We need a standard-size digital servo with metal gears for people who build model cars, aircraft and small robots. They keep stripping cheaper ones when a wheel or a control surface takes a knock. Plan on 100,000 a year. It's a 9 kg cm class servo: 0.92 N·m peak and 60° in 0.13 s on 6 V, at least 0.75 N·m on a 4.8 V pack, and 0.3 N·m held for as long as the user likes. Travel is 120° in all. Assume a 15 mm horn at peak torque. It stays dry, from -10 to 55 °C.

It has to drop into existing mounts. The body goes through a 41 x 20.7 mm panel cut-out, and four M3 screws in the usual 4.4 mm rubber bushes hold it on a 49 x 9.6 mm pattern. The output axis sits 10.1 mm from the middle of that pattern, towards the lead end. Horns fit a 25-tooth, 5.9 mm spline with an M3 screw. Stay within 32 mm below the mounting face, 20 mm above it, and 70 g. A soft lead outlet may stick out at the end, since it bends through the cut-out. The lead should be at least 240 mm long, with a three-way socket at 2.54 mm pitch for 0.64 mm pins. Pulses are 1520 µs at neutral, up to 330 Hz.

We cut small gears and mould plastics in-house. Two limits to design around: we have no hob finer than module 0.3, and no reamer under 2 mm.

# The design

**1. What the horn asks of the train**

At 0.92 N·m a 15 mm horn pushes back with 61 N, sideways on the shaft. The speed target is 460°/s, or 77 rpm. A 17 mm brushed motor is about the largest that fits a 20.2 mm body with walls. The chosen one has 2 ohm, 24,000 rpm free and 6.6 mN·m at 3 A on 6 V. At 77 rpm a ratio of 274 has it turning at 21,000 rpm. With 0.93 efficiency per mesh, or 0.75 in all, peak torque needs 0.92 / 274 / 0.75 = 4.5 mN·m.

**2. Four stages, because the body is narrow**

Three stages would need 6.5:1 each. Even a 10-tooth pinion at module 0.3 then wants a 65-tooth wheel of 19.5 mm pitch diameter, and the gear room is 18 mm wide. Four stages fit: 10:53, 12:48 and 12:48 at module 0.3, then 13:42 at module 0.4. The largest wheel is 17.36 mm across its tips.

**3. Folding the train over the motor**

The motor stands upright at the end away from the output. Lying down, it would need a right-angle mesh, which spur gears can't make. Four meshes in a straight row would put 38.5 mm between the end axes, and the room inside is only 38.3 mm long. So gears 1 and 3 share one axis at x = 0.9, and gear 2 comes back over the motor at x = 9.9. Its axis is 0.45 mm off the motor's, so its lower bush stands on a hood over the motor pinion, and wheel 2 is a hollow bell around that hood.

**4. Teeth that survive a stall without the weight of steel**

Tangential force grows from 2.8 N at wheel 1 to 11, 43 and 110 N, and face widths follow at 1, 1.5, 3 and 5.2 mm. All wheels but the third are hard-anodised 7075. With all four in steel, their 2.3 cm³ would weigh 11.6 g more than in 7075 and bring the servo to about 74 g, over the limit.

Pinions 2 and 3 and the third wheel are case-hardened 16MnCr5. The contact stress √(F·E*/(π·b·ρ)) in the last mesh is √(121 × 59,300 / (π × 5.2 × 0.84)) = 720 MPa. 7075 starts to yield near 840 MPa (1.67 × 503), so the margin is thin. Where one pair of teeth bears alone, ρ falls to 0.73 and the stress reaches 780 MPa. In the mesh before it a 7075 wheel would see about 770 MPa even at the pitch point and start to dent by (840 / 770)² = 1.2 times stall, so the third wheel is of steel, for 2 g more. Steel on steel is stiffer, which raises the stress there to 770 × √(115 / 59.3) = 1,070 MPa, but case-hardened teeth bear about 1,500. This wheel has no anodised skin, and the 0.025 mm of backlash that the skin would fill is left as room for warping in hardening. The last stage has a 25° pressure angle for stouter teeth where knocks arrive.

A plain press fit in a thin wheel is a poor torque joint. Each compound pinion's teeth are therefore turned down to stubs, and the wheel's bore is broached to match. The form carries the torque and the 0.02 mm press only holds the wheel in place.

**5. Pins as part of the pinions**

Pinions 2 and 3 are cut on their own 1.98 mm pins, which run in brass bushes reamed to 2 mm. Pinion 3's long pin also carries the bronze pinion 1, which turns freely on it. At stall that pin takes about 67 N in its lower bush, 4.4 mm from its root: 67 × 4.4 / 0.76 mm³ = 390 MPa. That is another reason for hardened steel. Fatigue at its sharp root is still to be worked out.

**6. A bearing inside the output gear**

The shaft has two ball bearings 10.8 mm apart. The lower one can't sit below the gear, because wheel 1 reaches to 2.8 mm from the output axis and a 9 mm ring needs 4.5 mm. So a 5 x 9 x 3 bearing sits inside the gear, on a hollow boss of the deck, and the position sensor's shaft passes up through that boss. The upper bearing is 6 x 10 x 3.

With horn and mesh forces at their worst angle, the upper bearing carries 61 × 15.4 / 10.8 + 121 × 2.9 / 10.8 = 120 N and the lower about 115 N. Catalogue static ratings are near 220 and 170 N. The bearings are pressed to their moulded seats and slide on the gear, so no fitting force passes through the balls.

**7. Holding gear centres across a joint**

Gear seats are split between the deck and the top cover. Screws in clearance holes wouldn't align them, so two 1.5 mm pegs on the cover enter ribbed holes in the deck. One hole grips both ways, the other only across. Seats must lie within a 0.05 mm position zone, which means correcting the core pins after the first shots.

**8. Getting heat out of the motor**

At its lasting limit of 0.8 A the winding gives 0.8² × 2 = 1.3 W. A nylon middle section would be simpler but would insulate the can. The middle case is therefore extruded 6063 with a round motor seat, and paste fills its 0.15 mm gap.

**9. Travel and position**

Commanded travel is 60° each way. A steel pin in the output gear meets posts in the cover at 95°, before the 220° potentiometer reaches its ends. At 6 mm radius, stall torque puts 153 N on a post. A keyed acetal coupler with crush ribs takes the play out of the potentiometer drive.

**10. Board, lead and current limit**

The board lies beside the motor, between posts on the bottom cover and ledges in the middle case. It carries a MOSFET bridge and a shunt. The controller limits current to 2.4 A at most, then falls back to 0.8 A after 2 s. The bought 265 mm lead leaves through a soft grommet, which its notch squeezes onto the cores to take the pull.

A shorted bridge could burn the lead, so the supply first passes a fast 3 A chip fuse, which matches the lead's own rating. Heat may take 15% off it, and the 2.55 A left is still above the 2.4 A limit. It won't open at the 2.7 A of a stalled motor, which the controller has to hold down.

A jam at 55 °C could bring the case past 55 + 70 = 125 °C. A thermistor therefore sits at the board's edge, 0.25 mm from the aluminium seat of the motor, with heat paste between. The controller lowers the current to keep the seat at 85 °C, the usual rating of small chips.

**Making**

- Deck, top cover and bottom cover: moulded PA6-GF30. The deck's core rises through the floor to open the hood, so no slide is needed.
- Middle case: sawn from its own extrusion, faced, milled and anodised. Everything but the board ledges and the cable notch is straight profile.
- Gears: turned and hobbed; the output spline is milled. Steel pinions are ground after hardening. The third wheel is hobbed and broached before it is hardened, and isn't ground.
- Bushes: turned brass, knurled for the nylon.
- Grommet and coupler: moulded. Label and insulating pad: die cut. Control board: two-layer FR4, etched and reflowed.
- Bought: motor, potentiometer, bearings, stop pin, screws, lead with plug, twist tie.

**Assembly and service**

1. Press the bushes into the deck. Press wheel 1 on its pinion and ream the bore again, because the press closes it. Tip this gear 18° to pass under the hood.
2. Screw the motor, with its pinion on, under the deck. Fit the lower bearing, gear 2, the output gear, then gear 3, whose pin passes through gear 1. Grease.
3. Fit the top cover with its bushes and bearing.
4. Fit the potentiometer at mid-track and tighten its screws once the coupler has centred it.
5. Slide on the middle case, solder the board, put heat paste on its thermistor and seat it, and fit the grommet and bottom cover.
6. Four 2 x 32 screws from below clamp all four sections.

For service the same screws free both covers. Slack in the potentiometer wires lets the board come out.

**Check against the brief**

- 0.92 N·m on 6 V: met by calculation when cold. At the 2.4 A limit the motor gives 5.3 mN·m, against 4.5 needed. Hot, at 2.5 ohm, 6 / 2.69 = 2.2 A gives 4.9, so the efficiency must be measured. The teeth are not rated for running at stall, and their life there has to be calculated.
- 15 mm horn at peak torque: met at the bearings, with 120 N of about 220 and 115 N of about 170.
- Knocks on the horn: to be tested. With the third wheel in steel, the output wheel, at 780 MPa, would be the first to dent, at (840 / 780)² = 1.2 times stall. A knock can exceed that, so if the test dents its teeth, they need a steel ring or the horn a spring saver.
- 0.75 N·m on 4.8 V: met when cold. 4.8 / 2.19 ohm = 2.2 A gives over 0.85 N·m even at 0.65 efficiency. Hot, 4.8 / 2.69 = 1.8 A gives 0.81 N·m at 0.75 but 0.70 at 0.65, so below 0.70 it needs a stronger motor.
- 0.3 N·m held: to be tested at 55 °C. Shedding 1.3 W from the aluminium sides alone (1,900 mm², 10 W/m²K) would mean a rise near 70 K. The thermistor allows 30 K, or 0.57 W, which is 0.48 A in a hot winding of 2.5 ohm. At 2.2 mN·m per ampere, holding takes 0.3 / 274 / 0.0022 = 0.50 A without friction and about 0.37 A with its help, so the margin is thin. If it fails, the case needs more surface.
- 60° in 0.13 s: to be tested. It holds only if friction at the motor stays under about 0.7 mN·m. The run-up from rest isn't counted, and needs the rotor's inertia.
- 120° travel: met, with 190° between stops.
- Cut-out: met for the body, 40.5 x 20.2 mm in 41 x 20.7. The soft grommet stands out 4.8 mm. Its nose bends, but its 1.3 mm flange must squeeze by 0.8 mm or go in tilted, which is to be tested; otherwise it must be thinner.
- Mounting pattern, output position, spline, horn screw and plug: met, at 49 x 9.6 mm, 10.1 mm, 25 teeth on 5.9 mm, M3 and three ways at 2.54 mm.
- Depth and height: met, 28.2 mm of 32 below the mounting face and 17.1 mm of 20 above.
- Mass: met, 64 g, or 67 g with the lead's cores, of 70 g.
- Lead: met, 265 mm against 240.
- Pulse and frame rate: to be tested with the controller's program.
- -10 to 55 °C: to be tested.
- 100,000 a year: the processes suit it; holding the seat positions in production is to be tested.
- Shop limits: met, with module 0.3 and 2 mm as the smallest hob and reamer. The motor pinion's 1.45 mm bore is only drilled.

Weak spots still open: moulded seats tighter than usual practice, which the first shots must prove, and an estimated 0.9° of lost motion at the output, which the buyer has yet to judge. There are no seals, since the servo stays dry.

At 85 °C the case can still burn a finger. The packet's warning isn't in the model yet, and the buyer must say if it is enough.

The fuse and the thermistor are to be tested at 55 °C, with a shorted bridge and a jammed horn, and I won't release the servo before that. The model below draws the board without its parts, so these two are only in its circuit notes.

design.py (build123d, millimetres) builds the pieces and their assembly, and ends with product, the parts list, where each made piece names the folder of its shop programs. Its other words: bodies: what moves as one, the first standing still; joins: how the copies of a body hold; joints: a tree, each at 0 in the pose drawn; flexible: thin and springy; couples: gears, screws, belts and cables; cables: drawn only; order: each copy with the way it comes from, and how far; show: about six seconds of the product at work; in_place: wound, tied or threaded where it sits; yearly: how many are made in a year; spec: the ratings, loads, sizes and flows of such a product; turn: leaves its place by turning; drives: what moves each axis; tolerances: datums, sizes and fits that matter, by piece. Part 1 of 2:

FILE: design.py
"""Standard-size digital servo, 9 kg cm: cored motor, four spur stages, two ball bearings, aluminium middle case."""
import math
from collections import namedtuple

from build123d import *


# ---- Case. Its four sections share one frame: z = 0 is the underside, -x the cable end.
LENGTH, WIDTH, CORNER = 40.5, 20.2, 0.5
BASE_TOP, CASE_TOP, DECK_TOP = 6.2, 21.7, 28.2  # the three seams
SHOULDER, PLATFORM_TOP, FRAME_TOP, BOSS_TOP, CAP_TOP, SPLINE_TOP = 37.8, 39.7, 40.3, 40.8, 41, 45.3
WALL, COVER_WALL, RIB = 1.2, 1.1, 0.8
DRAFT, INNER_DRAFT, SHUT_DRAFT = 0.5, 1, 3  # degrees: outside, inside, steel on steel
EDGE, LEAD_IN = 0.2, 0.3
INNER_R = 0.35  # inside corners of the mouldings
SCREW_INSET, SCREW_BOSS_R, PILOT_BOSS_R = 2.4, 2, 1.8
SCREW_X, SCREW_Y = LENGTH / 2 - SCREW_INSET, WIDTH / 2 - SCREW_INSET
SCREW_D, SCREW_L, SCREW_HEAD_D, SCREW_HEAD_H = 2, 32, 3.7, 1.3
SCREW_CLEAR_D, SCREW_PILOT_D = 2.25, 1.7
LIP_T, LIP_H, CASE_PLAY = 0.8, 1.2, 0.08  # lips that set deck and bottom cover to the middle case
END_LIP_Y, END_LIP_L = 5.1, 1.8
DOWEL_XS, DOWEL_Y, DOWEL_D, DOWEL_L, DOWEL_DEEP = (-4.8, 14.4), 8.1, 1.5, 2.4, 3  # two pegs of the top cover set its gear seats over the deck's
DOWEL_HOLE, DOWEL_CRUSH, DOWEL_BOSS_D, DOWEL_BOSS_TOP = 1.7, 0.02, 3, 27.6  # ribs in the holes grip the first peg both ways, the second only across

# ---- Gear train, 274 : 1
Gear = namedtuple("Gear", "module teeth shift backlash pressure_angle", defaults=(20,))
SHIFT, PINION_LASH, WHEEL_LASH = 0.3, 0.01, 0.05  # the anodised skin takes up 0.025, which leaves each mesh 0.035 of backlash; the steel wheel 3 has no skin, and keeps 0.06 as room for warping
OUTPUT_PRESSURE_ANGLE = 25  # stouter teeth where a knock on the horn arrives
MOTOR_PINION, WHEEL_1 = Gear(0.3, 10, SHIFT, PINION_LASH), Gear(0.3, 53, -SHIFT, WHEEL_LASH)
PINION_1, WHEEL_2 = Gear(0.3, 12, SHIFT, PINION_LASH), Gear(0.3, 48, -SHIFT, WHEEL_LASH)
PINION_2, WHEEL_3 = PINION_1, WHEEL_2
PINION_3, OUTPUT_WHEEL = Gear(0.4, 13, SHIFT, PINION_LASH, OUTPUT_PRESSURE_ANGLE), Gear(0.4, 42, -SHIFT, WHEEL_LASH, OUTPUT_PRESSURE_ANGLE)


def tip_d(gear):
    return gear.module * (gear.teeth + 2 + 2 * gear.shift)


def centres(pinion, wheel):
    return pinion.module * (pinion.teeth + wheel.teeth) / 2


OUTPUT_X = -10.1
CENTRE_X = OUTPUT_X + centres(PINION_3, OUTPUT_WHEEL)  # gears 1 and 3
SECOND_X = CENTRE_X + centres(PINION_1, WHEEL_2)  # gear 2
MOTOR_X = CENTRE_X + centres(MOTOR_PINION, WHEEL_1)
TRAVEL, STOP_ANGLE = 60, 95  # each way from neutral: commanded, and to the hard stop
FLOOR_TOP, FLOOR_T = 24.2, 1.4  # the deck's floor
# Pinions 2 and 3 are cut on their own pins, which run in brass bushes; the bronze pinion 1 runs on the pin of pinion 3.
PIN_BORE, PIN_PLAY = 2, 0.02
PIN_D, PIN_L, COLLAR_D = PIN_BORE - PIN_PLAY, 2, 2.9  # a pin's length in its bush, and the thrust collar at its root
BUSH_D, BUSH_L, BUSH_FLANGE_D, BUSH_FLANGE_T, BUSH_BOSS_D, BUSH_GRIP = 3.4, 1.8, 4.4, 0.3, 5.4, 0.035
FACE_1, FACE_2, FACE_3, FACE_OUT = 1, 1.5, 3, 5.2  # face widths of the wheels
PINION_1_L, PINION_2_L, PINION_3_L, MOTOR_PINION_L = 3.4, 7.7, 8.8, 1.8  # between the thrust faces
Seat = namedtuple("Seat", "bore stub")  # a pinion's teeth are turned down to stubs, and its wheel's bore is broached to their form
SEAT, SEAT_3, STUB_GRIP, PROUD = Seat(3.5, 3.9), Seat(5, 5.6), 0.02, 0.1
BELL_D, BELL_BORE, BELL_H, BELL_WEB = 10.8, 8.4, 5, 1.9  # wheel 2 stands over the hood
BREAK, END_PLAY = 0.1, 0.2
GEAR_1_Z = FLOOR_TOP + BUSH_FLANGE_T
GEAR_3_Z = GEAR_1_Z + PINION_1_L
GEAR_TOP = GEAR_3_Z + PINION_3_L
GEAR_2_Z = GEAR_TOP - PINION_2_L
WHEEL_2_Z = GEAR_2_Z + PROUD + BELL_WEB - BELL_H
COVER_BOSS_Z = GEAR_TOP + END_PLAY + BUSH_FLANGE_T

# ---- Output gear; its heights count from the underside of its hub
Bearing = namedtuple("Bearing", "bore outside width")
UPPER, LOWER, RING_T = Bearing(6, 10, 3), Bearing(5, 9, 3), 0.45  # MR106 and MR95
OUTPUT_Z, HUB_D, HUB_H, SHAFT_D, SHAFT_TOP = 26.2, 11.4, 1.8, 6.6, 10.6
RELIEF_D, RELIEF_H = 7, 0.2  # clears the lower inner ring
SPLINE_TEETH, SPLINE_D, SPLINE_L, SPLINE_CHAMFER = 25, 5.9, 5, 0.55  # 25T servo spline
SPLINE_PITCH_D = 5.65  # tooth and gap are equal here; the grooves are 90 degree vees
OUTPUT_H = SPLINE_TOP - OUTPUT_Z
THREAD_D, THREAD_L, TAP_DRILL, TAP_DRILL_L, THREAD_MOUTH = 3, 5.5, 2.5, 7, 3.7  # M3 horn screw
STOP_R, STOP_PIN_D, STOP_PIN_L, STOP_DEEP, STOP_RIDGE = 6, 2, 6, 3.2, 0.04  # a grooved pin
# Each bearing is pressed to its moulded seat, and slides on the turned face of the gear.
COVER_GRIP, DECK_GRIP, BEARING_SLIP, BEARING_PLAY = 0.06, 0.04, 0.01, 0.2  # the last is the gear's end play
KEY_L, KEY_W, KEY_R, KEY_H, KEY_PLAY, COUPLER_L = 6, 3.2, 1.1, 2.3, 0.05, 5  # the coupler and its pocket
CRUSH_R, CRUSH, CRUSH_PITCH = 0.25, 0.04, 2  # ribs that take the play out of the coupler
UPPER_Z = OUTPUT_Z + SHAFT_TOP + BEARING_PLAY
KEY_Z, JOURNAL_TOP = LOWER.width + RELIEF_H, SHAFT_TOP + BEARING_PLAY + UPPER.width
JOURNAL_D, POCKET_D = UPPER.bore - BEARING_SLIP, LOWER.outside + BEARING_SLIP
COVER_SEAT_D, DECK_SEAT_D = UPPER.outside - COVER_GRIP, LOWER.bore + DECK_GRIP

# ---- Top cover
LUG_SPAN, LUG_T, LUG_CORNER, SLOT_BLEND = 56.5, 2.8, 2, 0.6
MOUNT_X, MOUNT_Y, MOUNT_D, MOUNT_SLOT = 49, 9.6, 4.4, 2.6  # standard-size servo mount, for M3 screws in rubber bushes
LUG_RIB_L, LUG_RIB_H = 6.2, 1.5
EJECTOR_X, EJECTOR_D, EJECTOR_DEEP = 25.5, 2.4, 0.1  # shallow recess under each lug
PLATFORM_R, PLATFORM_W, BULGE_R = 9.95, 18.3, 7.15
FRAME_X0, FRAME_X1, BUMP_R = 1.4, 15, 2.4
LABEL_X, LABEL_L, LABEL_W, LABEL_R, LABEL_T, LABEL_PLAY = 8, 10.6, 16.4, 0.6, 0.2, 0.1
BOSS_D, CAP_D, SPLINE_HOLE = 13.4, 11.4, 6.3
SEAT_RING_D, SEAT_RELIEF_D = 12.4, 8.2
POST_L, POST_W, POST_Z, POST_CORE, CRADLE = 3.8, 4, 34, 1.5, 0.3  # hollow stop posts with a cradle for the pin

# ---- Gear deck, inside
HOOD_R, HOOD_ROOF, HOOD_TOP, GEAR_GAP = 3.4, 26, 27, 0.35
LEDGE_D, BOSS_BORE, BOSS_RIB_H = 6, 3.3, 1.4  # the hollow boss under the lower bearing
SIDE_LIP_X, SIDE_LIP_L, NEST_H = -7, 7, 1.4
DECK_SEAT_TOP = OUTPUT_Z + LOWER.width - RELIEF_H
HOOD_POST_TOP = GEAR_2_Z - BUSH_FLANGE_T

# ---- Motor and potentiometer
MOTOR_Z, MOTOR_D, MOTOR_L, MOTOR_CAP = 22.1, 17, 18.5, 2.5
MOTOR_BOSS_D, MOTOR_BOSS_H, MOTOR_SHAFT_D, MOTOR_SHAFT_L, MOTOR_PINION_BORE = 4.5, 1.2, 1.5, 3.6, 1.45
MOTOR_SCREW_Y, MOTOR_SCREW_D, MOTOR_SCREW_L, MOTOR_SCREW_CLEAR, MOTOR_THREAD_L = 6, 1.6, 4, 1.8, 2.6
MOTOR_SEAT_D, MOTOR_SEAT_L = MOTOR_BOSS_D + 0.03, 1.4  # in the deck, without draft
MOTOR_TAG_Y, MOTOR_TAG_L = 5.2, 1.6
POT_Z, POT_D, POT_H, POT_EAR_Z, POT_EAR_T, POT_EAR_R, POT_EAR_ANGLE = FLOOR_TOP - FLOOR_T, 10, 4.8, 3.7, 0.6, 6.8, 60
POT_SHAFT_D, POT_SHAFT_L, POT_BLADE_T, POT_BLADE_L, POT_TAG_X, POT_TAG_L = 3, 8.4, 1.2, 2.2, -3.6, 2  # the blade has 0.5 of end room each way in the coupler
POT_FLOAT = 0.2  # each way, so that the coupler centres it before its screws are tightened
POT_SCREW_D, POT_SCREW_L, POT_PILOT_D, SMALL_BOSS_D = 1.7, 4, 1.4, 3.4
PAD_L, PAD_W, PAD_R, PAD_T, PAD_X = 6, 7, 1, 1, -9.4

# ---- Middle case, inside
SEAT_GAP, SEAT_WALL, PROFILE_R = 0.15, 1.25, 0.4  # the motor's round seat; the heat paste that fills the gap is left out
LOBE_Y = 6.3  # tip of the rib beside each screw channel
LEDGE_XS, LEDGE_T, LEDGE_H = (-12.5, -1.6), 1.2, 1  # ribs that hold the board down

# ---- Bottom cover and grommet
BEVEL_H, BEVEL_IN, BASE_FLOOR = 2.3, 1, 1.3
RECESS, RECESS_R, RECESS_H = 5.1, 2.2, 1.8
DIMPLE_D, DIMPLE_DEEP, GATE_D, GATE_Z = 2.6, 0.4, 1.1, 0.2
LEAD_Z, NECK_W, NECK_H = 5.4, 5.6, 3
NECK_SQUEEZE, LEAD_SQUEEZE = 0.3, 0.2  # the notch squeezes the grommet onto the lead and takes its pull
FLANGE_W, FLANGE_H, FLANGE_T, INNER_FLANGE_T = 7.4, 4.7, 1.3, 1
NOSE_L, NOSE_ROOT, NOSE_TIP = 3.5, (6, 3.7, 1.2), (5.4, 2.8, 1.3)  # width, height, corner

# ---- Board
BOARD_Z, BOARD_T, BOARD_PLAY, BOARD_GAP, BOARD_END = 10, 1, 0.25, 0.2, 0.2
WIRE_PITCH, LEAD_PAD_X, POT_PAD_X, MOTOR_PAD_X, WIRE_HOLE, POT_WIRE_HOLE = 2, -14.2, -17.5, -1.4, 0.8, 0.6

# ---- Lead, plug and tie
CORE_D, CORE_PITCH, MOTOR_WIRE_D, POT_WIRE_D = 1.4, 1.45, 1, 0.8
POT_LOOP_R, POT_LOOP_Z = 2.4, 14.2
PLUG_AT, PLUG_PITCH = (-33.6, -31.6), 2.54  # three ways at 0.1 inch for 0.64 square pins
PLUG_L, PLUG_W, PLUG_H, PLUG_GRIP_L, PLUG_GRIP_STEP, CONTACT_L, CONTACT_W = 14.7, 7.5, 2.7, 5.3, 0.25, 12.5, 1.8
PLUG_MARK_D, PLUG_MARK_DEEP = 1.2, 0.1  # gate mark on the grip
TIE_AT, TIE_W, TIE_T, TIE_SPAN, TIE_H, TIE_WIRE = (-17, -33), 2.9, 0.12, 8.8, 4.6, 0.45
RIBBON_Z = 2.4  # the middle core, where the ribbon stands on its edge
LEAD_BEND = [(-28.6, 0.7, 5.7, 40), (-32.6, 0, 5.6, 80), (-35.8, -2.9, 4.9, 90), (-37.3, -7.2, 3.9, 90), (-37.4, -13, 2.9, 90)]  # x, y, z, twist
LEAD_HANK = [(-35.6, -19.4), (-32.4, -24.7), (-27.8, -28.5), (-23, -30), (-17.5, -29.8), (-11, -28), (-4.5, -25.6), (2.5, -24), (8.2, -24.9),
             (11.4, -28.2), (12, -32.8), (10.2, -37.1), (6.6, -39.6), (2, -40), (-4.5, -38.8), (-11.3, -36.8), (-16, -36.1), (-20.5, -36.3),
             (-24.8, -38.2), (-28.3, -41.5), (-31.8, -45.4), (-35.6, -48), (-39.6, -48.4), (-42.6, -46), (-42.6, -42.2), (-39.4, -39.2),
             (-33.4, -37.3), (-26, -35.8), (-20.5, -34.8), (-14, -34.6), (-7.2, -35.9), (-0.4, -37.7), (4.5, -37.7), (8.4, -35.3), (9.6, -31.4),
             (7.2, -27.8), (2.4, -26.6), (-4.5, -27.9), (-11, -30.1), (-18.5, -32.2)]

ON, UNDER = (Align.CENTER, Align.CENTER, Align.MIN), (Align.CENTER, Align.CENTER, Align.MAX)
SIDES = (1, -1)
UP, DOWN = [0, 0, 1], [0, 0, -1]
SCREWS = [(i * SCREW_X, j * SCREW_Y) for i in SIDES for j in SIDES]
DOWELS = [(x, DOWEL_Y) for x in DOWEL_XS]


def polar(radius, angle):
    return radius * math.cos(math.radians(angle)), radius * math.sin(math.radians(angle))


def lean(height, angle):
    return height * math.tan(math.radians(angle))


POT_EARS = [polar(side * POT_EAR_R, POT_EAR_ANGLE) for side in SIDES]


# ---- Sketches that several pieces share
def level(z):
    return Plane.XY.offset(z)


def discs(z, d, *places):
    with BuildSketch(level(z)) as sketch:
        with Locations(*places):
            Circle(d / 2)
    return sketch.sketch


def bars(z, *rectangles):
    """Each rectangle: centre x, centre y, length, width."""
    with BuildSketch(level(z)) as sketch:
        for x, y, length, width in rectangles:
            with Locations((x, y)):
                Rectangle(length, width)
    return sketch.sketch


def drafted(outline, height, angle, edge=0):
    """An extrusion up or down whose sides lean in by the draft angle; edge rounds its far rim."""
    neutral = level(outline.vertices()[0].Z)
    with BuildPart() as feature:
        for face in outline.faces():
            with BuildPart() as prism:
                extrude(face, height, dir=(0, 0, 1))
                draft([side for side in prism.faces() if abs(side.normal_at().Z) < 0.5], neutral, math.copysign(angle, height))
        if edge:
            fillet(feature.edges().group_by(Axis.Z)[-1 if height > 0 else 0], edge)
    return feature.part


def half_section(*points):
    """Radius and height round a turned piece."""
    with BuildSketch(Plane.XZ) as sketch:
        with BuildLine():
            Polyline(*points, close=True)
        make_face()
    return sketch.sketch


def case_outline(z, inset=0):
    with BuildSketch(level(z)) as sketch:
        RectangleRounded(LENGTH - 2 * inset, WIDTH - 2 * inset, CORNER)
    return sketch.sketch


def corner_squares(z, reach, radius):
    with BuildSketch(level(z)) as sketch:
        with GridLocations(LENGTH, WIDTH, 2, 2):
            RectangleRounded(2 * reach, 2 * reach, radius)
    return sketch.sketch


def room(z, wall, lips=(), reach=SCREW_INSET + SCREW_BOSS_R, radius=SCREW_BOSS_R):
    """The inside of a moulded section, less its corner bosses and the pads that its lips stand on."""
    with BuildSketch(level(z)) as sketch:
        Rectangle(LENGTH - 2 * wall, WIDTH - 2 * wall)
        add(corner_squares(0, reach, radius), mode=Mode.SUBTRACT)
        for x, y, length, width in lips:
            at_end = abs(x) > SCREW_X
            with Locations((x + math.copysign(wall, x) / 2, y) if at_end else (x, y + math.copysign(wall, y) / 2)):
                Rectangle(length + wall * at_end, width + wall * (not at_end), mode=Mode.SUBTRACT)
    return sketch.sketch


def end_lips(inset, ys=(END_LIP_Y, -END_LIP_Y), length=END_LIP_L):
    return [(side * (LENGTH / 2 - inset - LIP_T / 2), y, LIP_T, length) for side in SIDES for y in ys]


def side_lips(inset, xs, length, thick=LIP_T):
    return [(x, side * (WIDTH / 2 - inset - thick / 2), length, thick) for side in SIDES for x in xs]


def root_d(gear):
    return tip_d(gear) - 4.5 * gear.module


def half_tooth_angle(gear, r):
    """Degrees from a tooth's middle to its involute flank, at radius r."""
    pressure, pitch_r = math.radians(gear.pressure_angle), gear.module * gear.teeth / 2
    tooth = gear.module * (math.pi / 2 + 2 * gear.shift * math.tan(pressure)) - gear.backlash
    roll = math.acos(min(pitch_r * math.cos(pressure) / r, 1))
    return math.degrees(tooth / (2 * pitch_r) + math.tan(pressure) - pressure - math.tan(roll) + roll)


def tooth_gaps(gear, z=0):
    """The involute gaps that the hob cuts; one tooth points along +x."""
    base_r, root_r, out_r = polar(gear.module * gear.teeth / 2, gear.pressure_angle)[0], root_d(gear) / 2, tip_d(gear) / 2 + 0.02

    def flank(r, side):
        return polar(r, side * (180 / gear.teeth - half_tooth_angle(gear, r)))

    start_r = max(base_r, root_r)
    with BuildSketch(mode=Mode.PRIVATE) as gap:
        with BuildLine():
            for side in SIDES:
                ThreePointArc(flank(start_r, side), flank(0.6 * start_r + 0.4 * out_r, side), flank(out_r, side))
                if root_r < base_r:
                    Line(flank(root_r, side), flank(base_r, side))
            Line(flank(root_r, 1), flank(root_r, -1))
            Polyline(flank(out_r, 1), (out_r + gear.module / 2, 0), flank(out_r, -1))
        make_face()
    with BuildSketch(level(z)) as gaps:
        with PolarLocations(0, gear.teeth, start_angle=180 / gear.teeth):
            add(gap.sketch)
    return gaps.sketch


# ---- Case
def platform_outline(z, inset=0):
    with BuildSketch(level(z)) as sketch:
        with Locations((OUTPUT_X, 0)):
            Circle(PLATFORM_R - inset - (EDGE if inset else 0))  # inside, it keeps within the gear room's rounded corner
            Rectangle(FRAME_X1 - OUTPUT_X - inset, PLATFORM_W - 2 * inset, align=(Align.MIN, Align.CENTER))
        with Locations((SECOND_X, 0)):
            Circle(BULGE_R - inset)
        fillet(sketch.vertices().filter_by_position(Axis.X, OUTPUT_X + 1, FRAME_X1 + 0.1), CORNER)
    return sketch.sketch


def make_top_cover():
    foot = SHOULDER - 0.6  # the terraces grow from inside the shoulder
    seat_top = UPPER_Z + UPPER.width
    ceiling = PLATFORM_TOP - WALL
    pins = (CENTRE_X, 0), (SECOND_X, 0)
    with BuildPart() as cover:
        add(drafted(case_outline(DECK_TOP), SHOULDER - DECK_TOP, DRAFT, LEAD_IN))
        with BuildSketch(level(DECK_TOP)) as lugs:
            RectangleRounded(LUG_SPAN, WIDTH, LUG_CORNER)
            with GridLocations(MOUNT_X, MOUNT_Y, 2, 2):
                Circle(MOUNT_D / 2, mode=Mode.SUBTRACT)
            with GridLocations(LUG_SPAN, MOUNT_Y, 2, 2):
                Rectangle(LUG_SPAN - MOUNT_X, MOUNT_SLOT, mode=Mode.SUBTRACT)
            fillet([corner for corner in lugs.vertices() if MOUNT_X / 2 < abs(corner.X) < (MOUNT_X + MOUNT_D) / 2 and abs(corner.Y) < MOUNT_Y / 2 + MOUNT_D / 2], SLOT_BLEND)
        add(drafted(lugs.sketch, LUG_T, DRAFT, EDGE))
        with BuildSketch(Plane.XZ) as ribs:
            root, top = LENGTH / 2 - 0.2, DECK_TOP + LUG_T
            Polygon((root, top), (root + LUG_RIB_L, top), (root, top + LUG_RIB_H), align=None)
            mirror(about=Plane.YZ)
        extrude(ribs.sketch, RIB / 2, both=True)
        extrude(discs(DECK_TOP, EJECTOR_D, (EJECTOR_X, 0), (-EJECTOR_X, 0)), EJECTOR_DEEP, mode=Mode.SUBTRACT)

        add(drafted(platform_outline(foot), PLATFORM_TOP - foot, INNER_DRAFT, EDGE))
        with BuildSketch(level(foot)) as frame:
            with Locations((FRAME_X0, 0)):
                RectangleRounded(FRAME_X1 - FRAME_X0, PLATFORM_W, CORNER, align=(Align.MIN, Align.CENTER))
                Circle(BUMP_R)
            fillet(frame.vertices().filter_by_position(Axis.Y, -BUMP_R - 0.1, BUMP_R + 0.1).filter_by_position(Axis.X, FRAME_X0 - 0.1, FRAME_X0 + 0.1), LEAD_IN)
        add(drafted(frame.sketch, FRAME_TOP - foot, INNER_DRAFT, EDGE))
        add(drafted(discs(foot, BOSS_D, (OUTPUT_X, 0)), BOSS_TOP - foot, INNER_DRAFT, EDGE))
        add(drafted(discs(foot, CAP_D, (OUTPUT_X, 0)), CAP_TOP - foot, INNER_DRAFT, EDGE / 2))
        with BuildSketch(level(FRAME_TOP)) as recess:
            with Locations((LABEL_X, 0)):
                RectangleRounded(LABEL_L + 2 * LABEL_PLAY, LABEL_W + 2 * LABEL_PLAY, LABEL_R + LABEL_PLAY)
        extrude(recess.sketch, -LABEL_T, mode=Mode.SUBTRACT)

        # the gear room
        add(drafted(room(DECK_TOP, COVER_WALL, (), SCREW_INSET + PILOT_BOSS_R, PILOT_BOSS_R), SHOULDER - WALL - DECK_TOP, DRAFT, INNER_R), mode=Mode.SUBTRACT)
        add(drafted(platform_outline(SHOULDER - WALL, WALL), PLATFORM_TOP - SHOULDER, INNER_DRAFT, INNER_R), mode=Mode.SUBTRACT)
        add(drafted(bars(ceiling, (LABEL_X, 0, LABEL_L, LABEL_W - 2 * RIB)), FRAME_TOP - LABEL_T - PLATFORM_TOP, INNER_DRAFT), mode=Mode.SUBTRACT)
        hang = ceiling + WALL / 2
        add(drafted(discs(hang, SEAT_RING_D, (OUTPUT_X, 0)) + discs(hang, BUSH_BOSS_D, *pins), COVER_BOSS_Z - hang, INNER_DRAFT))
        add(drafted(bars(hang, ((OUTPUT_X + SECOND_X) / 2, 0, SECOND_X - OUTPUT_X, RIB + 0.1)), COVER_BOSS_Z + LEAD_IN - hang, INNER_DRAFT))
        stop_x, stop_y = OUTPUT_X - polar(STOP_R, STOP_ANGLE)[0], polar(STOP_R, STOP_ANGLE)[1]
        post_x, post_y = stop_x + STOP_PIN_D / 2 - CRADLE + POST_L / 2, PLATFORM_W / 2 - 0.1 - POST_W / 2
        add(drafted(bars(hang, *[(post_x, side * post_y, POST_L, POST_W) for side in SIDES]), POST_Z - hang, DRAFT))
        add(drafted(discs(POST_Z, POST_CORE, (post_x, post_y), (post_x, -post_y)), ceiling - POST_Z, DRAFT), mode=Mode.SUBTRACT)
        add(drafted(discs(POST_Z, STOP_PIN_D + 0.05, (stop_x, stop_y), (stop_x, -stop_y)), SHOULDER - WALL - POST_Z, DRAFT), mode=Mode.SUBTRACT)
        for (x, y), top in zip(DOWELS, (hang, foot)):  # each peg stands on a column that a web ties to the wall
            add(drafted(discs(DECK_TOP, DOWEL_D, (x, y)), top - DECK_TOP, -DRAFT))
            add(drafted(bars(DECK_TOP, (x, y + COVER_WALL / 2, RIB + 0.4, COVER_WALL)), foot - DECK_TOP, -DRAFT))
        extrude(discs(DECK_TOP, DOWEL_D, *DOWELS), -DOWEL_L)
        chamfer(cover.edges().group_by(Axis.Z)[0], LEAD_IN)
        with Locations((OUTPUT_X, 0, COVER_BOSS_Z)):
            Cylinder(COVER_SEAT_D / 2, seat_top - COVER_BOSS_Z, align=ON, mode=Mode.SUBTRACT)
            Cone(COVER_SEAT_D / 2 + LEAD_IN, COVER_SEAT_D / 2, LEAD_IN, align=ON, mode=Mode.SUBTRACT)
            Cylinder(SEAT_RELIEF_D / 2, seat_top + RELIEF_H - COVER_BOSS_Z, align=ON, mode=Mode.SUBTRACT)
            Cylinder(SPLINE_HOLE / 2, CAP_TOP - COVER_BOSS_Z, align=ON, mode=Mode.SUBTRACT)
        extrude(discs(COVER_BOSS_Z, BUSH_D, *pins), BUSH_L + PROUD, mode=Mode.SUBTRACT)
        with Locations(*[(x, y, DECK_TOP) for x, y in SCREWS]):
            deep = SHOULDER - WALL - DECK_TOP
            Cone(SCREW_PILOT_D / 2, SCREW_PILOT_D / 2 - lean(deep, DRAFT), deep, align=ON, mode=Mode.SUBTRACT)
            Cone(SCREW_CLEAR_D / 2, SCREW_PILOT_D / 2 - 0.1, 0.5, align=ON, mode=Mode.SUBTRACT)
    return cover.part


def hood_cone(grown=0):
    """The outside of the hood over the motor pinion, carried on down to the motor."""
    foot = MOTOR_Z - 1
    with BuildPart() as cone:
        add(drafted(discs(foot, 2 * (HOOD_R + grown + lean(FLOOR_TOP - foot, SHUT_DRAFT)), (MOTOR_X, 0)), HOOD_TOP - foot, SHUT_DRAFT))
    return cone.part


def hood_window():
    """Opens the hood towards wheel 1, and the floor under it, so that the mould needs no slide."""
    with BuildPart() as window:
        add(drafted(discs(MOTOR_Z, tip_d(WHEEL_1) + 2 * GEAR_GAP + 2 * lean(HOOD_ROOF - MOTOR_Z, INNER_DRAFT), (CENTRE_X, 0)), HOOD_ROOF - MOTOR_Z, INNER_DRAFT))
        add(hood_cone(), mode=Mode.INTERSECT)
    return window.part


def make_gear_deck():
    lips = end_lips(WALL + CASE_PLAY) + side_lips(WALL + CASE_PLAY, (SIDE_LIP_X,), SIDE_LIP_L)
    output, centre, second, motor = (OUTPUT_X, 0), (CENTRE_X, 0), (SECOND_X, 0), (MOTOR_X, 0)
    motor_screws = [(MOTOR_X, side * MOTOR_SCREW_Y) for side in SIDES]
    pot_screws = [(OUTPUT_X + x, y) for x, y in POT_EARS]
    with BuildPart() as deck:
        add(drafted(case_outline(DECK_TOP), CASE_TOP - DECK_TOP, DRAFT))
        add(drafted(room(DECK_TOP, COVER_WALL), FLOOR_TOP - DECK_TOP, INNER_DRAFT, INNER_R), mode=Mode.SUBTRACT)
        add(drafted(room(CASE_TOP, WALL, lips), POT_Z - CASE_TOP, INNER_DRAFT, INNER_R), mode=Mode.SUBTRACT)
        add(drafted(bars(CASE_TOP, *lips), -LIP_H, INNER_DRAFT))
        chamfer(deck.edges().group_by(Axis.Z)[0], EDGE)

        # above the floor: the hollow boss of the lower bearing, and the hood with the second pin's post
        with BuildSketch(level(FLOOR_TOP)) as ledge:
            add(discs(0, LEDGE_D, output))
            add(discs(0, tip_d(WHEEL_1) + 2 * GEAR_GAP - 0.2, centre), mode=Mode.SUBTRACT)
        add(drafted(ledge.sketch, OUTPUT_Z - FLOOR_TOP, INNER_DRAFT))
        add(drafted(bars(FLOOR_TOP, (OUTPUT_X, 0, RIB + 0.1, WIDTH - WALL)), BOSS_RIB_H, INNER_DRAFT))
        extrude(discs(OUTPUT_Z, DECK_SEAT_D, output), DECK_SEAT_TOP - OUTPUT_Z)
        chamfer(deck.faces().sort_by(Axis.Z)[-1].edges(), LEAD_IN)
        add(drafted(discs(FLOOR_TOP, 2 * HOOD_R, motor), HOOD_TOP - FLOOR_TOP, SHUT_DRAFT))
        add(drafted(discs(HOOD_TOP, BUSH_BOSS_D, second), HOOD_POST_TOP - HOOD_TOP, INNER_DRAFT))
        nest = (tip_d(WHEEL_1) + COVER_WALL) / 2 + LEAD_IN  # two ribs keep gear 1 in place until the pin of gear 3 comes through it
        add(drafted(bars(FLOOR_TOP, *[(CENTRE_X, side * nest, RIB + 0.1, COVER_WALL) for side in SIDES]), NEST_H, INNER_DRAFT))

        # the ribbed holes for the top cover's pegs
        with BuildSketch(level(FLOOR_TOP)) as bosses:
            with Locations(*DOWELS):
                Circle(DOWEL_BOSS_D / 2)
                Rectangle(DOWEL_BOSS_D, DOWEL_BOSS_D / 2, align=(Align.CENTER, Align.MIN))
            with Locations(DOWELS[1]):
                Rectangle(DOWEL_BOSS_D, DOWEL_BOSS_D, align=(Align.MIN, Align.CENTER))
        add(drafted(bosses.sketch, DOWEL_BOSS_TOP - FLOOR_TOP, DRAFT))
        with BuildSketch(level(DOWEL_BOSS_TOP)) as holes:
            for place, ribs in zip(DOWELS, (4, 2)):
                with Locations(place):
                    Circle(DOWEL_HOLE / 2)
                    with PolarLocations(DOWEL_D / 2 - DOWEL_CRUSH + CRUSH_R, ribs, start_angle=90):
                        Circle(CRUSH_R, mode=Mode.SUBTRACT)
        extrude(holes.sketch, -DOWEL_DEEP, mode=Mode.SUBTRACT)

        # under the floor: seats of the motor, the centre pin and the potentiometer
        add(drafted(discs(POT_Z, MOTOR_BOSS_D + 2 * WALL, motor) + discs(POT_Z, SMALL_BOSS_D + 0.4, *motor_screws), MOTOR_Z - POT_Z, INNER_DRAFT))
        add(drafted(bars(POT_Z, (MOTOR_X, 0, RIB + 0.1, WIDTH - WALL)), MOTOR_Z + LEAD_IN - POT_Z, INNER_DRAFT))
        add(drafted(discs(POT_Z, BUSH_BOSS_D, centre), MOTOR_Z + PROUD - POT_Z, INNER_DRAFT))
        add(drafted(discs(POT_Z, POT_D + 2 * WALL, output), -2, INNER_DRAFT))
        add(drafted(discs(POT_Z, SMALL_BOSS_D, *pot_screws), -POT_EAR_Z, INNER_DRAFT))
        add(drafted(discs(POT_Z - POT_EAR_Z, POT_D + 2 * POT_FLOAT + 0.1, output), POT_EAR_Z, DRAFT), mode=Mode.SUBTRACT)

        add(hood_window(), mode=Mode.SUBTRACT)
        extrude(discs(MOTOR_Z, MOTOR_SEAT_D, motor), MOTOR_SEAT_L, mode=Mode.SUBTRACT)
        add(drafted(discs(MOTOR_Z + MOTOR_SEAT_L, MOTOR_SEAT_D, motor), HOOD_ROOF - MOTOR_Z - MOTOR_SEAT_L, DRAFT), mode=Mode.SUBTRACT)
        add(drafted(discs(POT_Z, BOSS_BORE + 0.1, output), DECK_SEAT_TOP - POT_Z, DRAFT), mode=Mode.SUBTRACT)
        extrude(discs(FLOOR_TOP, BUSH_D, centre), MOTOR_Z - FLOOR_TOP, mode=Mode.SUBTRACT)
        extrude(discs(HOOD_POST_TOP, BUSH_D, second), -BUSH_L - PROUD, mode=Mode.SUBTRACT)
        add(drafted(discs(MOTOR_Z, MOTOR_SCREW_CLEAR + 0.1, *motor_screws), FLOOR_TOP - MOTOR_Z, DRAFT), mode=Mode.SUBTRACT)
        add(drafted(discs(POT_Z - POT_EAR_Z, POT_PILOT_D, *pot_screws), POT_SCREW_L + 0.1, DRAFT), mode=Mode.SUBTRACT)
        add(drafted(discs(CASE_TOP, SCREW_CLEAR_D, *SCREWS), DECK_TOP - CASE_TOP, DRAFT), mode=Mode.SUBTRACT)
    return deck.part


def case_profile(ledges=True):
    """The extrusion: a room for the board, the motor's round seat, and a screw channel in each corner."""
    inner_l, inner_w, channel = LENGTH - 2 * WALL, WIDTH - 2 * WALL, 2 * (SCREW_INSET - WALL)
    seat_r = MOTOR_D / 2 + SEAT_GAP
    with BuildSketch(mode=Mode.PRIVATE) as board_room:
        RectangleRounded(inner_l, inner_w, channel / 2)
        with Locations((MOTOR_X, 0)):
            Circle(seat_r + SEAT_WALL, mode=Mode.SUBTRACT)
        with Locations((MOTOR_X - seat_r + SEAT_WALL + 0.4, 0)):
            Rectangle(LENGTH, WIDTH, align=(Align.MIN, Align.CENTER), mode=Mode.SUBTRACT)
        for side in SIDES:
            with Locations((-SCREW_X + channel / 2 + WALL / 2, side * inner_w / 2)):
                SlotOverall(inner_w - 2 * LOBE_Y, WALL, rotation=90, mode=Mode.SUBTRACT)
        fillet(board_room.vertices().filter_by_position(Axis.X, MOTOR_X - seat_r + 1, MOTOR_X), PROFILE_R)
        if ledges:
            with Locations(*[(x, side * inner_w / 2) for x in LEDGE_XS for side in SIDES]):
                RectangleRounded(LEDGE_T, 2 * LEDGE_H, PROFILE_R, mode=Mode.SUBTRACT)
    with BuildSketch(mode=Mode.PRIVATE) as motor_room:
        with Locations((MOTOR_X, 0)):
            Circle(seat_r)
        with Locations((SCREW_X, 0)):
            SlotOverall(inner_w, channel, rotation=90)
        fillet(motor_room.vertices().filter_by_position(Axis.Y, -SCREW_Y + 1, SCREW_Y - 1).filter_by_position(Axis.X, MOTOR_X, SCREW_X), PROFILE_R)
    with BuildSketch() as profile:
        add(case_outline(0))
        add([board_room.sketch, motor_room.sketch], mode=Mode.SUBTRACT)
    return profile.sketch


LEDGE_Z = BOARD_Z + BOARD_T + BOARD_PLAY


def make_middle_case():
    with BuildPart() as case:
        extrude(level(BASE_TOP) * case_profile(ledges=False), LEDGE_Z - BASE_TOP)  # the ledges are milled away up to the board
        extrude(level(LEDGE_Z) * case_profile(), CASE_TOP - LEDGE_Z)
        with Locations((-LENGTH / 2, 0, LEAD_Z)):
            Box(3 * WALL, NECK_W, NECK_H, mode=Mode.SUBTRACT)  # upper part of the grommet's notch
    return case.part


def grommet_notch():
    """Its lower part, in the bottom cover."""
    deep = BASE_TOP - LEAD_Z + NECK_H / 2
    return drafted(bars(BASE_TOP, (-LENGTH / 2, 0, 3 * WALL, NECK_W + lean(deep, SHUT_DRAFT))), -deep, SHUT_DRAFT)


def make_bottom_cover():
    lips = end_lips(WALL + CASE_PLAY)
    posts = side_lips(WALL + CASE_PLAY, LEDGE_XS, LEDGE_T, LEDGE_H)
    step = RECESS_H + WALL
    with BuildPart() as cover:
        loft([case_outline(0, BEVEL_IN), case_outline(BEVEL_H, lean(BASE_TOP - BEVEL_H, DRAFT)), case_outline(BASE_TOP)], ruled=True)
        add(drafted(corner_squares(0, RECESS, RECESS_R), RECESS_H, SHUT_DRAFT), mode=Mode.SUBTRACT)
        # inside
        add(drafted(room(BASE_TOP, WALL, lips + posts), step - BASE_TOP, INNER_DRAFT), mode=Mode.SUBTRACT)
        add(drafted(room(step, WALL + 0.4, posts, RECESS + WALL, RECESS_R + WALL), BASE_FLOOR - step, INNER_DRAFT, INNER_R), mode=Mode.SUBTRACT)
        add(drafted(bars(BASE_TOP, *lips), LIP_H, INNER_DRAFT))
        chamfer(cover.edges().group_by(Axis.Z)[-1], EDGE)
        add(drafted(bars(BASE_TOP, *posts), BOARD_Z - BASE_TOP, INNER_DRAFT))
        add(drafted(discs(BASE_FLOOR, DIMPLE_D + 2 * WALL, (0, 0)), DIMPLE_DEEP, 45))
        add(drafted(discs(0, DIMPLE_D, (0, 0)), DIMPLE_DEEP, 45), mode=Mode.SUBTRACT)
        extrude(discs(GATE_Z, GATE_D, (0, 0)), DIMPLE_DEEP)  # the stub of the gate
        add(grommet_notch(), mode=Mode.SUBTRACT)
        add(drafted(discs(BASE_TOP, SCREW_CLEAR_D, *SCREWS), RECESS_H - BASE_TOP, DRAFT), mode=Mode.SUBTRACT)
    return cover.part


def across(x, width, height, radius):
    with BuildSketch(Plane.YZ.offset(x)) as sketch:
        RectangleRounded(width, height, radius)
    return sketch.sketch


def lead_slot(x):
    with BuildSketch(Plane.YZ.offset(x)) as sketch:
        SlotOverall(2 * CORE_PITCH + CORE_D - LEAD_SQUEEZE, CORE_D - LEAD_SQUEEZE)
    return sketch.sketch


def make_grommet():
    """x = 0 is the outside of the case wall."""
    with BuildPart() as grommet:
        extrude(across(0, FLANGE_W, FLANGE_H, CORNER), -FLANGE_T)
        fillet(grommet.edges().group_by(Axis.X)[0], LEAD_IN)
        loft([across(-FLANGE_T, *NOSE_ROOT), across(-FLANGE_T - NOSE_L, *NOSE_TIP)])
        fillet(grommet.edges().group_by(Axis.X)[0], LEAD_IN)
        extrude(across(0, NECK_W + NECK_SQUEEZE, NECK_H + NECK_SQUEEZE, EDGE), WALL + 0.05)
        extrude(across(WALL + 0.05, FLANGE_W, FLANGE_H, CORNER), INNER_FLANGE_T)
        extrude(lead_slot(0), FLANGE_T + NOSE_L, both=True, mode=Mode.SUBTRACT)
    return grommet.part


def make_label():
    with BuildPart() as label:
        with BuildSketch():
            RectangleRounded(LABEL_L, LABEL_W, LABEL_R)
        extrude(amount=LABEL_T)
    return label.part


# ---- Gears
def make_motor_pinion():
    with BuildPart() as pinion:
        Cylinder(tip_d(MOTOR_PINION) / 2, MOTOR_PINION_L, align=ON)
        chamfer(pinion.edges().group_by(Axis.Z)[-1], EDGE)
        Cylinder(MOTOR_PINION_BORE / 2, MOTOR_PINION_L, align=ON, mode=Mode.SUBTRACT)
        extrude(tooth_gaps(MOTOR_PINION), MOTOR_PINION_L, mode=Mode.SUBTRACT)
    return pinion.part


def stub_profile(gear, length, seat, seat_l):
    """Radius and height of a pinion between its thrust collars; over the lower part the teeth are stubs that lock in the wheel."""
    collar, stub, tip, shoulder, top = COLLAR_D / 2, (seat.stub + STUB_GRIP) / 2, tip_d(gear) / 2, PROUD + seat_l, length - PROUD
    return [(collar, 0), (collar, PROUD), (stub - EDGE, PROUD), (stub, PROUD + EDGE), (stub, shoulder), (tip, shoulder), (tip, top - EDGE), (tip - EDGE, top),
            (collar, top), (collar, length)]


def make_pinion_1():
    bore, mouth = PIN_BORE / 2, PIN_BORE / 2 + EDGE
    with BuildPart() as pinion:
        revolve(half_section((bore, 0), *stub_profile(PINION_1, PINION_1_L, SEAT, FACE_1), (mouth, PINION_1_L), (bore, PINION_1_L - EDGE)))
        extrude(tooth_gaps(PINION_1), PINION_1_L, mode=Mode.SUBTRACT)
    return pinion.part


def pinned_pinion(gear, length, seat, seat_l, far_pin):
    """z = 0 is the thrust face at the wheel's end; far_pin: the length of the pin at the other end."""
    pin, end = PIN_D / 2, length + far_pin
    with BuildPart() as pinion:
        revolve(half_section((0, -PIN_L), (pin - EDGE, -PIN_L), (pin, LEAD_IN - PIN_L), (pin, 0), *stub_profile(gear, length, seat, seat_l),
                             (pin, length), (pin, end - LEAD_IN), (pin - EDGE, end), (0, end)))
        extrude(tooth_gaps(gear), length, mode=Mode.SUBTRACT)
    return pinion.part


def make_pinion_2():
    return pinned_pinion(PINION_2, PINION_2_L, SEAT, BELL_WEB, PIN_L)


def make_pinion_3():
    return pinned_pinion(PINION_3, PINION_3_L, SEAT_3, FACE_3, PINION_1_L + PIN_L)


def toothed_bore(pinion, seat):
    with BuildSketch() as bore:
        Circle(seat.stub / 2)
        add(tooth_gaps(pinion), mode=Mode.SUBTRACT)
        Circle(seat.bore / 2)
    return bore.sketch


def plain_wheel(gear, face, pinion, seat):
    with BuildPart() as wheel:
        Cylinder(tip_d(gear) / 2, face, align=ON)
        extrude(toothed_bore(pinion, seat), face, mode=Mode.SUBTRACT)
        extrude(tooth_gaps(gear), face, mode=Mode.SUBTRACT)
    return wheel.part


def make_wheel_1():
    return plain_wheel(WHEEL_1, FACE_1, PINION_1, SEAT)


def make_wheel_2():
    with BuildPart() as wheel:
        Cylinder(tip_d(WHEEL_2) / 2, FACE_2, align=ON)
        Cylinder(BELL_D / 2, BELL_H, align=ON)
        chamfer(wheel.edges().group_by(Axis.Z)[-1], LEAD_IN)
        Cylinder(BELL_BORE / 2, BELL_H - BELL_WEB, align=ON, mode=Mode.SUBTRACT)
        extrude(toothed_bore(PINION_2, SEAT), BELL_H, mode=Mode.SUBTRACT)
        extrude(tooth_gaps(WHEEL_2), FACE_2, mode=Mode.SUBTRACT)
    return wheel.part


def make_wheel_3():
    return plain_wheel(WHEEL_3, FACE_3, PINION_3, SEAT_3)


def make_output_gear():
    wheel_top = HUB_H + FACE_OUT
    spline_r, seat_r, tip = SPLINE_D / 2, JOURNAL_D / 2, tip_d(OUTPUT_WHEEL) / 2
    with BuildPart() as gear:
        revolve(half_section((0, 0), (HUB_D / 2, 0), (HUB_D / 2, HUB_H), (tip, HUB_H), (tip, wheel_top), (SHAFT_D / 2, wheel_top), (SHAFT_D / 2, SHAFT_TOP),
                             (seat_r, SHAFT_TOP), (seat_r, JOURNAL_TOP), (spline_r, JOURNAL_TOP + LEAD_IN), (spline_r, OUTPUT_H - SPLINE_CHAMFER),
                             (spline_r - SPLINE_CHAMFER, OUTPUT_H), (0, OUTPUT_H)))
        extrude(tooth_gaps(OUTPUT_WHEEL, HUB_H), FACE_OUT, mode=Mode.SUBTRACT)
        with BuildSketch(level(OUTPUT_H)):
            out, side = polar(SPLINE_PITCH_D / 2, 90 / SPLINE_TEETH)
            with PolarLocations(out, SPLINE_TEETH, start_angle=180 / SPLINE_TEETH):
                Polygon((-side, 0), (side, -2 * side), (side, 2 * side), align=None)
        extrude(amount=-SPLINE_L, mode=Mode.SUBTRACT)  # the cutters' run-out is left out
        Cylinder(POCKET_D / 2, LOWER.width, align=ON, mode=Mode.SUBTRACT)
        Cone(POCKET_D / 2 + LEAD_IN, POCKET_D / 2, LEAD_IN, align=ON, mode=Mode.SUBTRACT)
        Cylinder(RELIEF_D / 2, KEY_Z, align=ON, mode=Mode.SUBTRACT)
        with BuildSketch(level(KEY_Z)):
            RectangleRounded(KEY_W, KEY_L, KEY_R)
        extrude(amount=KEY_H, mode=Mode.SUBTRACT)
        extrude(discs(wheel_top, STOP_PIN_D, (-STOP_R, 0)), -STOP_DEEP, mode=Mode.SUBTRACT)
        with Locations((0, 0, OUTPUT_H)):
            Cylinder(THREAD_D / 2, THREAD_L, align=UNDER, mode=Mode.SUBTRACT)
            Cylinder(TAP_DRILL / 2, TAP_DRILL_L, align=UNDER, mode=Mode.SUBTRACT)
            Cone(TAP_DRILL / 2, THREAD_MOUTH / 2, (THREAD_MOUTH - TAP_DRILL) / 2, align=UNDER, mode=Mode.SUBTRACT)
    return gear.part


def make_pin_bush():
    """z = 0 is the face that the gear runs on."""
    bore, body, top = PIN_BORE / 2, (BUSH_D + BUSH_GRIP) / 2, BUSH_FLANGE_T + BUSH_L
    with BuildPart() as bush:
        revolve(half_section((bore + EDGE, 0), (BUSH_FLANGE_D / 2, 0), (BUSH_FLANGE_D / 2, BUSH_FLANGE_T), (body, BUSH_FLANGE_T), (body, top - LEAD_IN),
                             (body - EDGE, top), (bore, top), (bore, EDGE)))
    return bush.part


def make_coupler():
    with BuildPart() as coupler:
        with BuildSketch():
            RectangleRounded(KEY_W - 2 * KEY_PLAY, COUPLER_L, KEY_R)
            Rectangle(POT_BLADE_T + 2 * KEY_PLAY, POT_SHAFT_D + 0.1, mode=Mode.SUBTRACT)
        extrude(amount=KEY_H - PROUD)
        chamfer(coupler.faces().sort_by(Axis.Z)[-1].outer_wire().edges(), LEAD_IN)
        with BuildSketch():
            for pitch in (KEY_W + 2 * (CRUSH - CRUSH_R), POT_BLADE_T + 2 * (CRUSH_R - CRUSH)):
                with GridLocations(pitch, CRUSH_PITCH, 2, 2):
                    Circle(CRUSH_R)
        extrude(amount=KEY_H - PROUD - 2 * LEAD_IN)
    return coupler.part

# ---- Electrics
BOARD_X0, BOARD_Y = -LENGTH / 2 + WALL + BOARD_GAP, WIDTH / 2 - WALL - BOARD_GAP
BOARD_NOTCH_X, BOARD_NOTCH_Y, BOARD_R = -SCREW_X + SCREW_INSET + BOARD_GAP, LOBE_Y - BOARD_GAP, 0.5
LEAD_PADS = [(LEAD_PAD_X, k * WIRE_PITCH) for k in (-1, 0, 1)]  # ground, supply, pulse
POT_PADS = [(POT_PAD_X, k * WIRE_PITCH) for k in (-1, 0, 1)]  # 3.3 V, wiper, ground
MOTOR_PADS = [(MOTOR_PAD_X, side * MOTOR_TAG_Y) for side in SIDES]


def board_outline():
    with BuildSketch() as sketch:
        with BuildLine():
            half = [(BOARD_END, BOARD_Y), (BOARD_NOTCH_X, BOARD_Y), (BOARD_NOTCH_X, BOARD_NOTCH_Y), (BOARD_X0, BOARD_NOTCH_Y)]
            Polyline(*half, *[(x, -y) for x, y in reversed(half)], close=True)
        make_face()
        fillet(sketch.vertices(), BOARD_R)
    return sketch.sketch


def make_control_board():
    with BuildPart() as board:
        extrude(board_outline(), BOARD_T)
        extrude(discs(0, WIRE_HOLE, *LEAD_PADS, *MOTOR_PADS) + discs(0, POT_WIRE_HOLE, *POT_PADS), BOARD_T, mode=Mode.SUBTRACT)
    return board.part


def make_insulating_pad():
    with BuildPart() as pad:
        with BuildSketch():
            RectangleRounded(PAD_L, PAD_W, PAD_R)
        extrude(amount=PAD_T)
    return pad.part


def make_motor():
    """z = 0 is the front of the can."""
    with BuildPart() as motor:
        Cylinder(MOTOR_D / 2, MOTOR_L - MOTOR_CAP, align=UNDER)
        fillet(motor.edges().group_by(Axis.Z)[-1], 0.6)
        Cylinder(MOTOR_D / 2 - EDGE, MOTOR_L, align=UNDER)  # brush cap
        Cylinder(MOTOR_BOSS_D / 2, MOTOR_BOSS_H, align=ON)
        chamfer(motor.edges().group_by(Axis.Z)[-1], LEAD_IN)
        Cylinder(MOTOR_BOSS_D / 2, MOTOR_L + MOTOR_BOSS_H, align=UNDER)  # rear bearing
        extrude(bars(-MOTOR_L, *[(0, side * MOTOR_TAG_Y, 0.3, 1.6) for side in SIDES]), -MOTOR_TAG_L)
        extrude(discs(MOTOR_BOSS_H, MOTOR_SHAFT_D + 0.04, (0, 0)), -MOTOR_L - MOTOR_BOSS_H, mode=Mode.SUBTRACT)
        extrude(discs(0, MOTOR_SCREW_D, (0, MOTOR_SCREW_Y), (0, -MOTOR_SCREW_Y)), -MOTOR_THREAD_L, mode=Mode.SUBTRACT)
    return motor.part


def make_motor_shaft():
    with BuildPart() as shaft:
        extrude(discs(PROUD - MOTOR_L, MOTOR_SHAFT_D, (0, 0)), MOTOR_L - PROUD + MOTOR_SHAFT_L)
        chamfer(shaft.edges().group_by(Axis.Z)[-1], EDGE)
    return shaft.part


def make_potentiometer():
    """z = 0 is the face that lies against the deck."""
    with BuildPart() as pot:
        Cylinder(POT_D / 2, POT_H, align=UNDER)
        chamfer(pot.edges().group_by(Axis.Z)[-1], LEAD_IN)
        with BuildSketch(level(-POT_EAR_Z)):
            SlotCenterToCenter(2 * POT_EAR_R, SMALL_BOSS_D, rotation=POT_EAR_ANGLE)
            add(discs(0, POT_SCREW_D + 2 * POT_FLOAT, *POT_EARS), mode=Mode.SUBTRACT)
        extrude(amount=-POT_EAR_T)
        extrude(bars(-POT_H, *[(POT_TAG_X, y, 0.3, 1) for _, y in POT_PADS]), -POT_TAG_L)
        Cylinder(POT_SHAFT_D / 2 + 0.02, POT_EAR_Z, align=UNDER, mode=Mode.SUBTRACT)
    return pot.part


def make_potentiometer_shaft():
    blade_z = POT_SHAFT_L - POT_BLADE_L
    with BuildPart() as shaft:
        extrude(discs(PROUD - POT_EAR_Z, POT_SHAFT_D, (0, 0)), POT_EAR_Z - PROUD + POT_SHAFT_L)
        flats = [(side * (POT_BLADE_T + POT_SHAFT_D) / 2, 0, POT_SHAFT_D, 2 * POT_SHAFT_D) for side in SIDES]
        extrude(bars(blade_z, *flats), POT_BLADE_L, mode=Mode.SUBTRACT)
        chamfer(shaft.edges().group_by(Axis.Z)[-1], EDGE)
    return shaft.part


# ---- Standard parts
def inner_ring(bearing):
    with BuildPart() as ring:
        Cylinder(bearing.bore / 2 + RING_T, bearing.width, align=ON)
        Cylinder(bearing.bore / 2, bearing.width, align=ON, mode=Mode.SUBTRACT)
    return ring.part


def outer_ring(bearing):
    """With its balls and shields as one solid"""
    ball_r, race_r, out_r, w = bearing.bore / 2 + RING_T + 0.03, bearing.outside / 2 - RING_T, bearing.outside / 2, bearing.width
    with BuildPart() as ring:
        revolve(half_section((ball_r, EDGE), (race_r, EDGE), (race_r, 0), (out_r - BREAK, 0), (out_r, BREAK), (out_r, w - BREAK), (out_r - BREAK, w),
                             (race_r, w), (race_r, w - EDGE), (ball_r, w - EDGE)))
    return ring.part


def make_stop_pin():
    """Three grooves throw up ridges over the half that sits in the wheel."""
    with BuildPart() as pin:
        Cylinder(STOP_PIN_D / 2, STOP_PIN_L, align=ON)
        chamfer(pin.edges().filter_by(GeomType.CIRCLE), EDGE)
        with BuildSketch(level(LEAD_IN)):
            with PolarLocations(STOP_PIN_D / 2 + STOP_RIDGE - EDGE, 3):
                Circle(EDGE)
        extrude(amount=STOP_PIN_L / 2 - LEAD_IN)
    return pin.part


def pan_screw(d, length, head_d, head_h, point):
    with BuildPart() as screw:
        Cylinder(head_d / 2, head_h, align=ON)
        fillet(screw.edges().group_by(Axis.Z)[-1], 0.35 * head_h)
        Cylinder(d / 2, length, align=UNDER)
        chamfer(screw.edges().group_by(Axis.Z)[0], point)
        with BuildPart(mode=Mode.SUBTRACT):  # cross recess
            with Locations((0, 0, head_h)):
                Box(head_d, 0.2 * head_d, head_h, align=UNDER)
                Box(0.2 * head_d, head_d, head_h, align=UNDER)
                Cone(0.16 * head_d, 0.37 * head_d, 0.8 * head_h, align=UNDER, mode=Mode.INTERSECT)
    return screw.part


def make_case_screw():
    return pan_screw(SCREW_D, SCREW_L, SCREW_HEAD_D, SCREW_HEAD_H, LEAD_IN)


def make_motor_screw():
    return pan_screw(MOTOR_SCREW_D, MOTOR_SCREW_L, 3.2, 1.3, EDGE)


def make_potentiometer_screw():
    return pan_screw(POT_SCREW_D, POT_SCREW_L, 3.2, 1.4, 0.5)


def make_plug_housing():
    """x = 0 is the wire end, z = 0 the side that it lies on."""
    ways = [(k * PLUG_PITCH, PLUG_H / 2) for k in (-1, 0, 1)]
    with BuildPart() as plug:
        Box(PLUG_L, PLUG_W, PLUG_H, align=(Align.MAX, Align.CENTER, Align.MIN))
        chamfer(plug.edges().filter_by(Axis.X).group_by(Axis.Z)[-1], 0.5)  # the bevels key it
        Box(PLUG_GRIP_L, PLUG_W + PLUG_GRIP_STEP, PLUG_H + PLUG_GRIP_STEP, align=(Align.MAX, Align.CENTER, Align.MIN))
        with BuildSketch(Plane.YZ):
            with Locations(*ways):
                Rectangle(CONTACT_W, CONTACT_W)
        extrude(amount=1 - PLUG_L, mode=Mode.SUBTRACT)
        with BuildSketch(Plane.YZ.offset(-PLUG_L)):
            with Locations(*ways):
                Rectangle(1.5, 1.5)
        extrude(amount=1, taper=15, mode=Mode.SUBTRACT)
        extrude(bars(0, *[(3.5 - PLUG_L, y, 2.4, 1.4) for y, _ in ways]), PLUG_H / 2, mode=Mode.SUBTRACT)  # latch windows
        extrude(discs(PLUG_H + PLUG_GRIP_STEP, PLUG_MARK_D, (-PLUG_GRIP_L / 2, 0)), -PLUG_MARK_DEEP, mode=Mode.SUBTRACT)
    return plug.part


def make_plug_contact():
    with BuildPart() as contact:
        Box(CONTACT_L, CONTACT_W, CONTACT_W, align=(Align.MIN, Align.CENTER, Align.CENTER))
        Box(CONTACT_L / 2, 1.2, 1.2, align=(Align.MIN, Align.CENTER, Align.CENTER), mode=Mode.SUBTRACT)
        with Locations(Plane.YZ.offset(CONTACT_L)):
            Cylinder(CORE_D / 2 + 0.05, 4, align=UNDER, mode=Mode.SUBTRACT)  # crimp barrel
    return contact.part


def make_twist_tie():
    """Two turns round the hank, which runs along x, and the twisted tail."""
    with BuildPart() as tie:
        for width, proud in ((2 * TIE_W, 0), (TIE_WIRE, TIE_T)):
            for x in ((-TIE_W / 2, TIE_W / 2) if proud else (0,)):
                extrude(across(x, TIE_SPAN + 2 * (TIE_T + proud), TIE_H + 2 * (TIE_T + proud), 1.1 + TIE_T + proud), width / 2, both=True)
        with Locations(Location((-TIE_W + 0.4, TIE_SPAN / 2 - 1.4, TIE_H / 2 + TIE_T), (0, 0, 12))):
            Box(4, 1.4, 2 * TIE_T, align=(Align.MAX, Align.CENTER, Align.CENTER))
        extrude(across(0, TIE_SPAN, TIE_H, 1.1), TIE_W, both=True, mode=Mode.SUBTRACT)
    return tie.part


# ---- Wiring
def lead_core(k):
    """From the board to the plug; k is -1 for the brown core, 0 for the red and 1 for the orange."""
    wall_x = -LENGTH / 2
    ribbon = [(wall_x + WALL + INNER_FLANGE_T, 0, LEAD_Z, 0), (wall_x - FLANGE_T - NOSE_L, 0, LEAD_Z, 0), *LEAD_BEND, *[(x, y, RIBBON_Z, 90) for x, y in LEAD_HANK]]
    points = [Vector(LEAD_PAD_X, k * WIRE_PITCH, BOARD_Z)]
    points += [Vector(x, y + polar(k * CORE_PITCH, twist)[0], z - polar(k * CORE_PITCH, twist)[1]) for x, y, z, twist in ribbon]
    way = Vector(PLUG_AT[0], PLUG_AT[1] + k * PLUG_PITCH, PLUG_H / 2)
    points += [Vector(-25, -32.6 + k * 0.5, RIBBON_Z - k * 1.25), way, way - Vector(PLUG_L - 1 - CONTACT_L + 4, 0, 0)]
    heads = [(after - before).normalized() for before, after in zip(points, points[2:])]
    heads = [Vector(0, 0, -1), *heads, Vector(-1, 0, 0)]
    heads[1] = heads[2] = heads[-2] = Vector(-1, 0, 0)
    return [["case", list(point), list(head)] for point, head in zip(points, heads)]


def motor_wire(x, y):
    low = MOTOR_Z - MOTOR_L - MOTOR_TAG_L / 2
    return [["case", [x, y, BOARD_Z], [0, 0, -1]], ["case", [x + 5, y, low], [1, 0, 0]], ["case", [MOTOR_X - 0.15, y, low], [1, 0, 0]]]


def pot_wire(x, y):
    """One loop of slack lets the board come out of the case to be soldered."""
    r, z = POT_LOOP_R, POT_LOOP_Z
    tag = (OUTPUT_X + POT_TAG_X - 0.15, y + 0.4, POT_Z - POT_H - POT_TAG_L / 2)
    way = [((x, y, BOARD_Z + BOARD_T), UP), ((x, y, z), UP), ((x + r, y + 0.5, z + r), [1, 0, 0]), ((x + 2 * r, y + 0.9, z), DOWN),
           ((x + r, y + 1, z - r), [-1, 0, 0]), ((x, y + 1, z), UP), (tag, [1, 0, 0])]
    return [["case", list(point), head] for point, head in way]


FLIP = (180, 0, 0)


def half_tooth(gear):
    return 0, 0, 180 / gear.teeth


ROTOR_TURN = (0, 0, 180 / MOTOR_PINION.teeth * (1 - WHEEL_1.teeth / PINION_1.teeth))  # in mesh with wheel 1


if __name__ == "__main__":
    bush, case_screw, contact = make_pin_bush(), make_case_screw(), make_plug_contact()
    motor_screw, pot_screw = make_motor_screw(), make_potentiometer_screw()
    assembly = Compound(children=[
        Location((0, 0, 0)) * make_gear_deck(),  # Gear deck-1
        Location((0, 0, 0)) * make_top_cover(),  # Top cover-1
        Location((0, 0, 0)) * make_middle_case(),  # Middle case-1
        Location((0, 0, 0)) * make_bottom_cover(),  # Bottom cover-1
        *[Location((x, y, RECESS_H), FLIP) * case_screw for x, y in SCREWS],  # Case screw
        Location((LABEL_X, 0, FRAME_TOP - LABEL_T)) * make_label(),  # Label-1
        Location((MOTOR_X, 0, MOTOR_Z)) * make_motor(),  # Motor-1
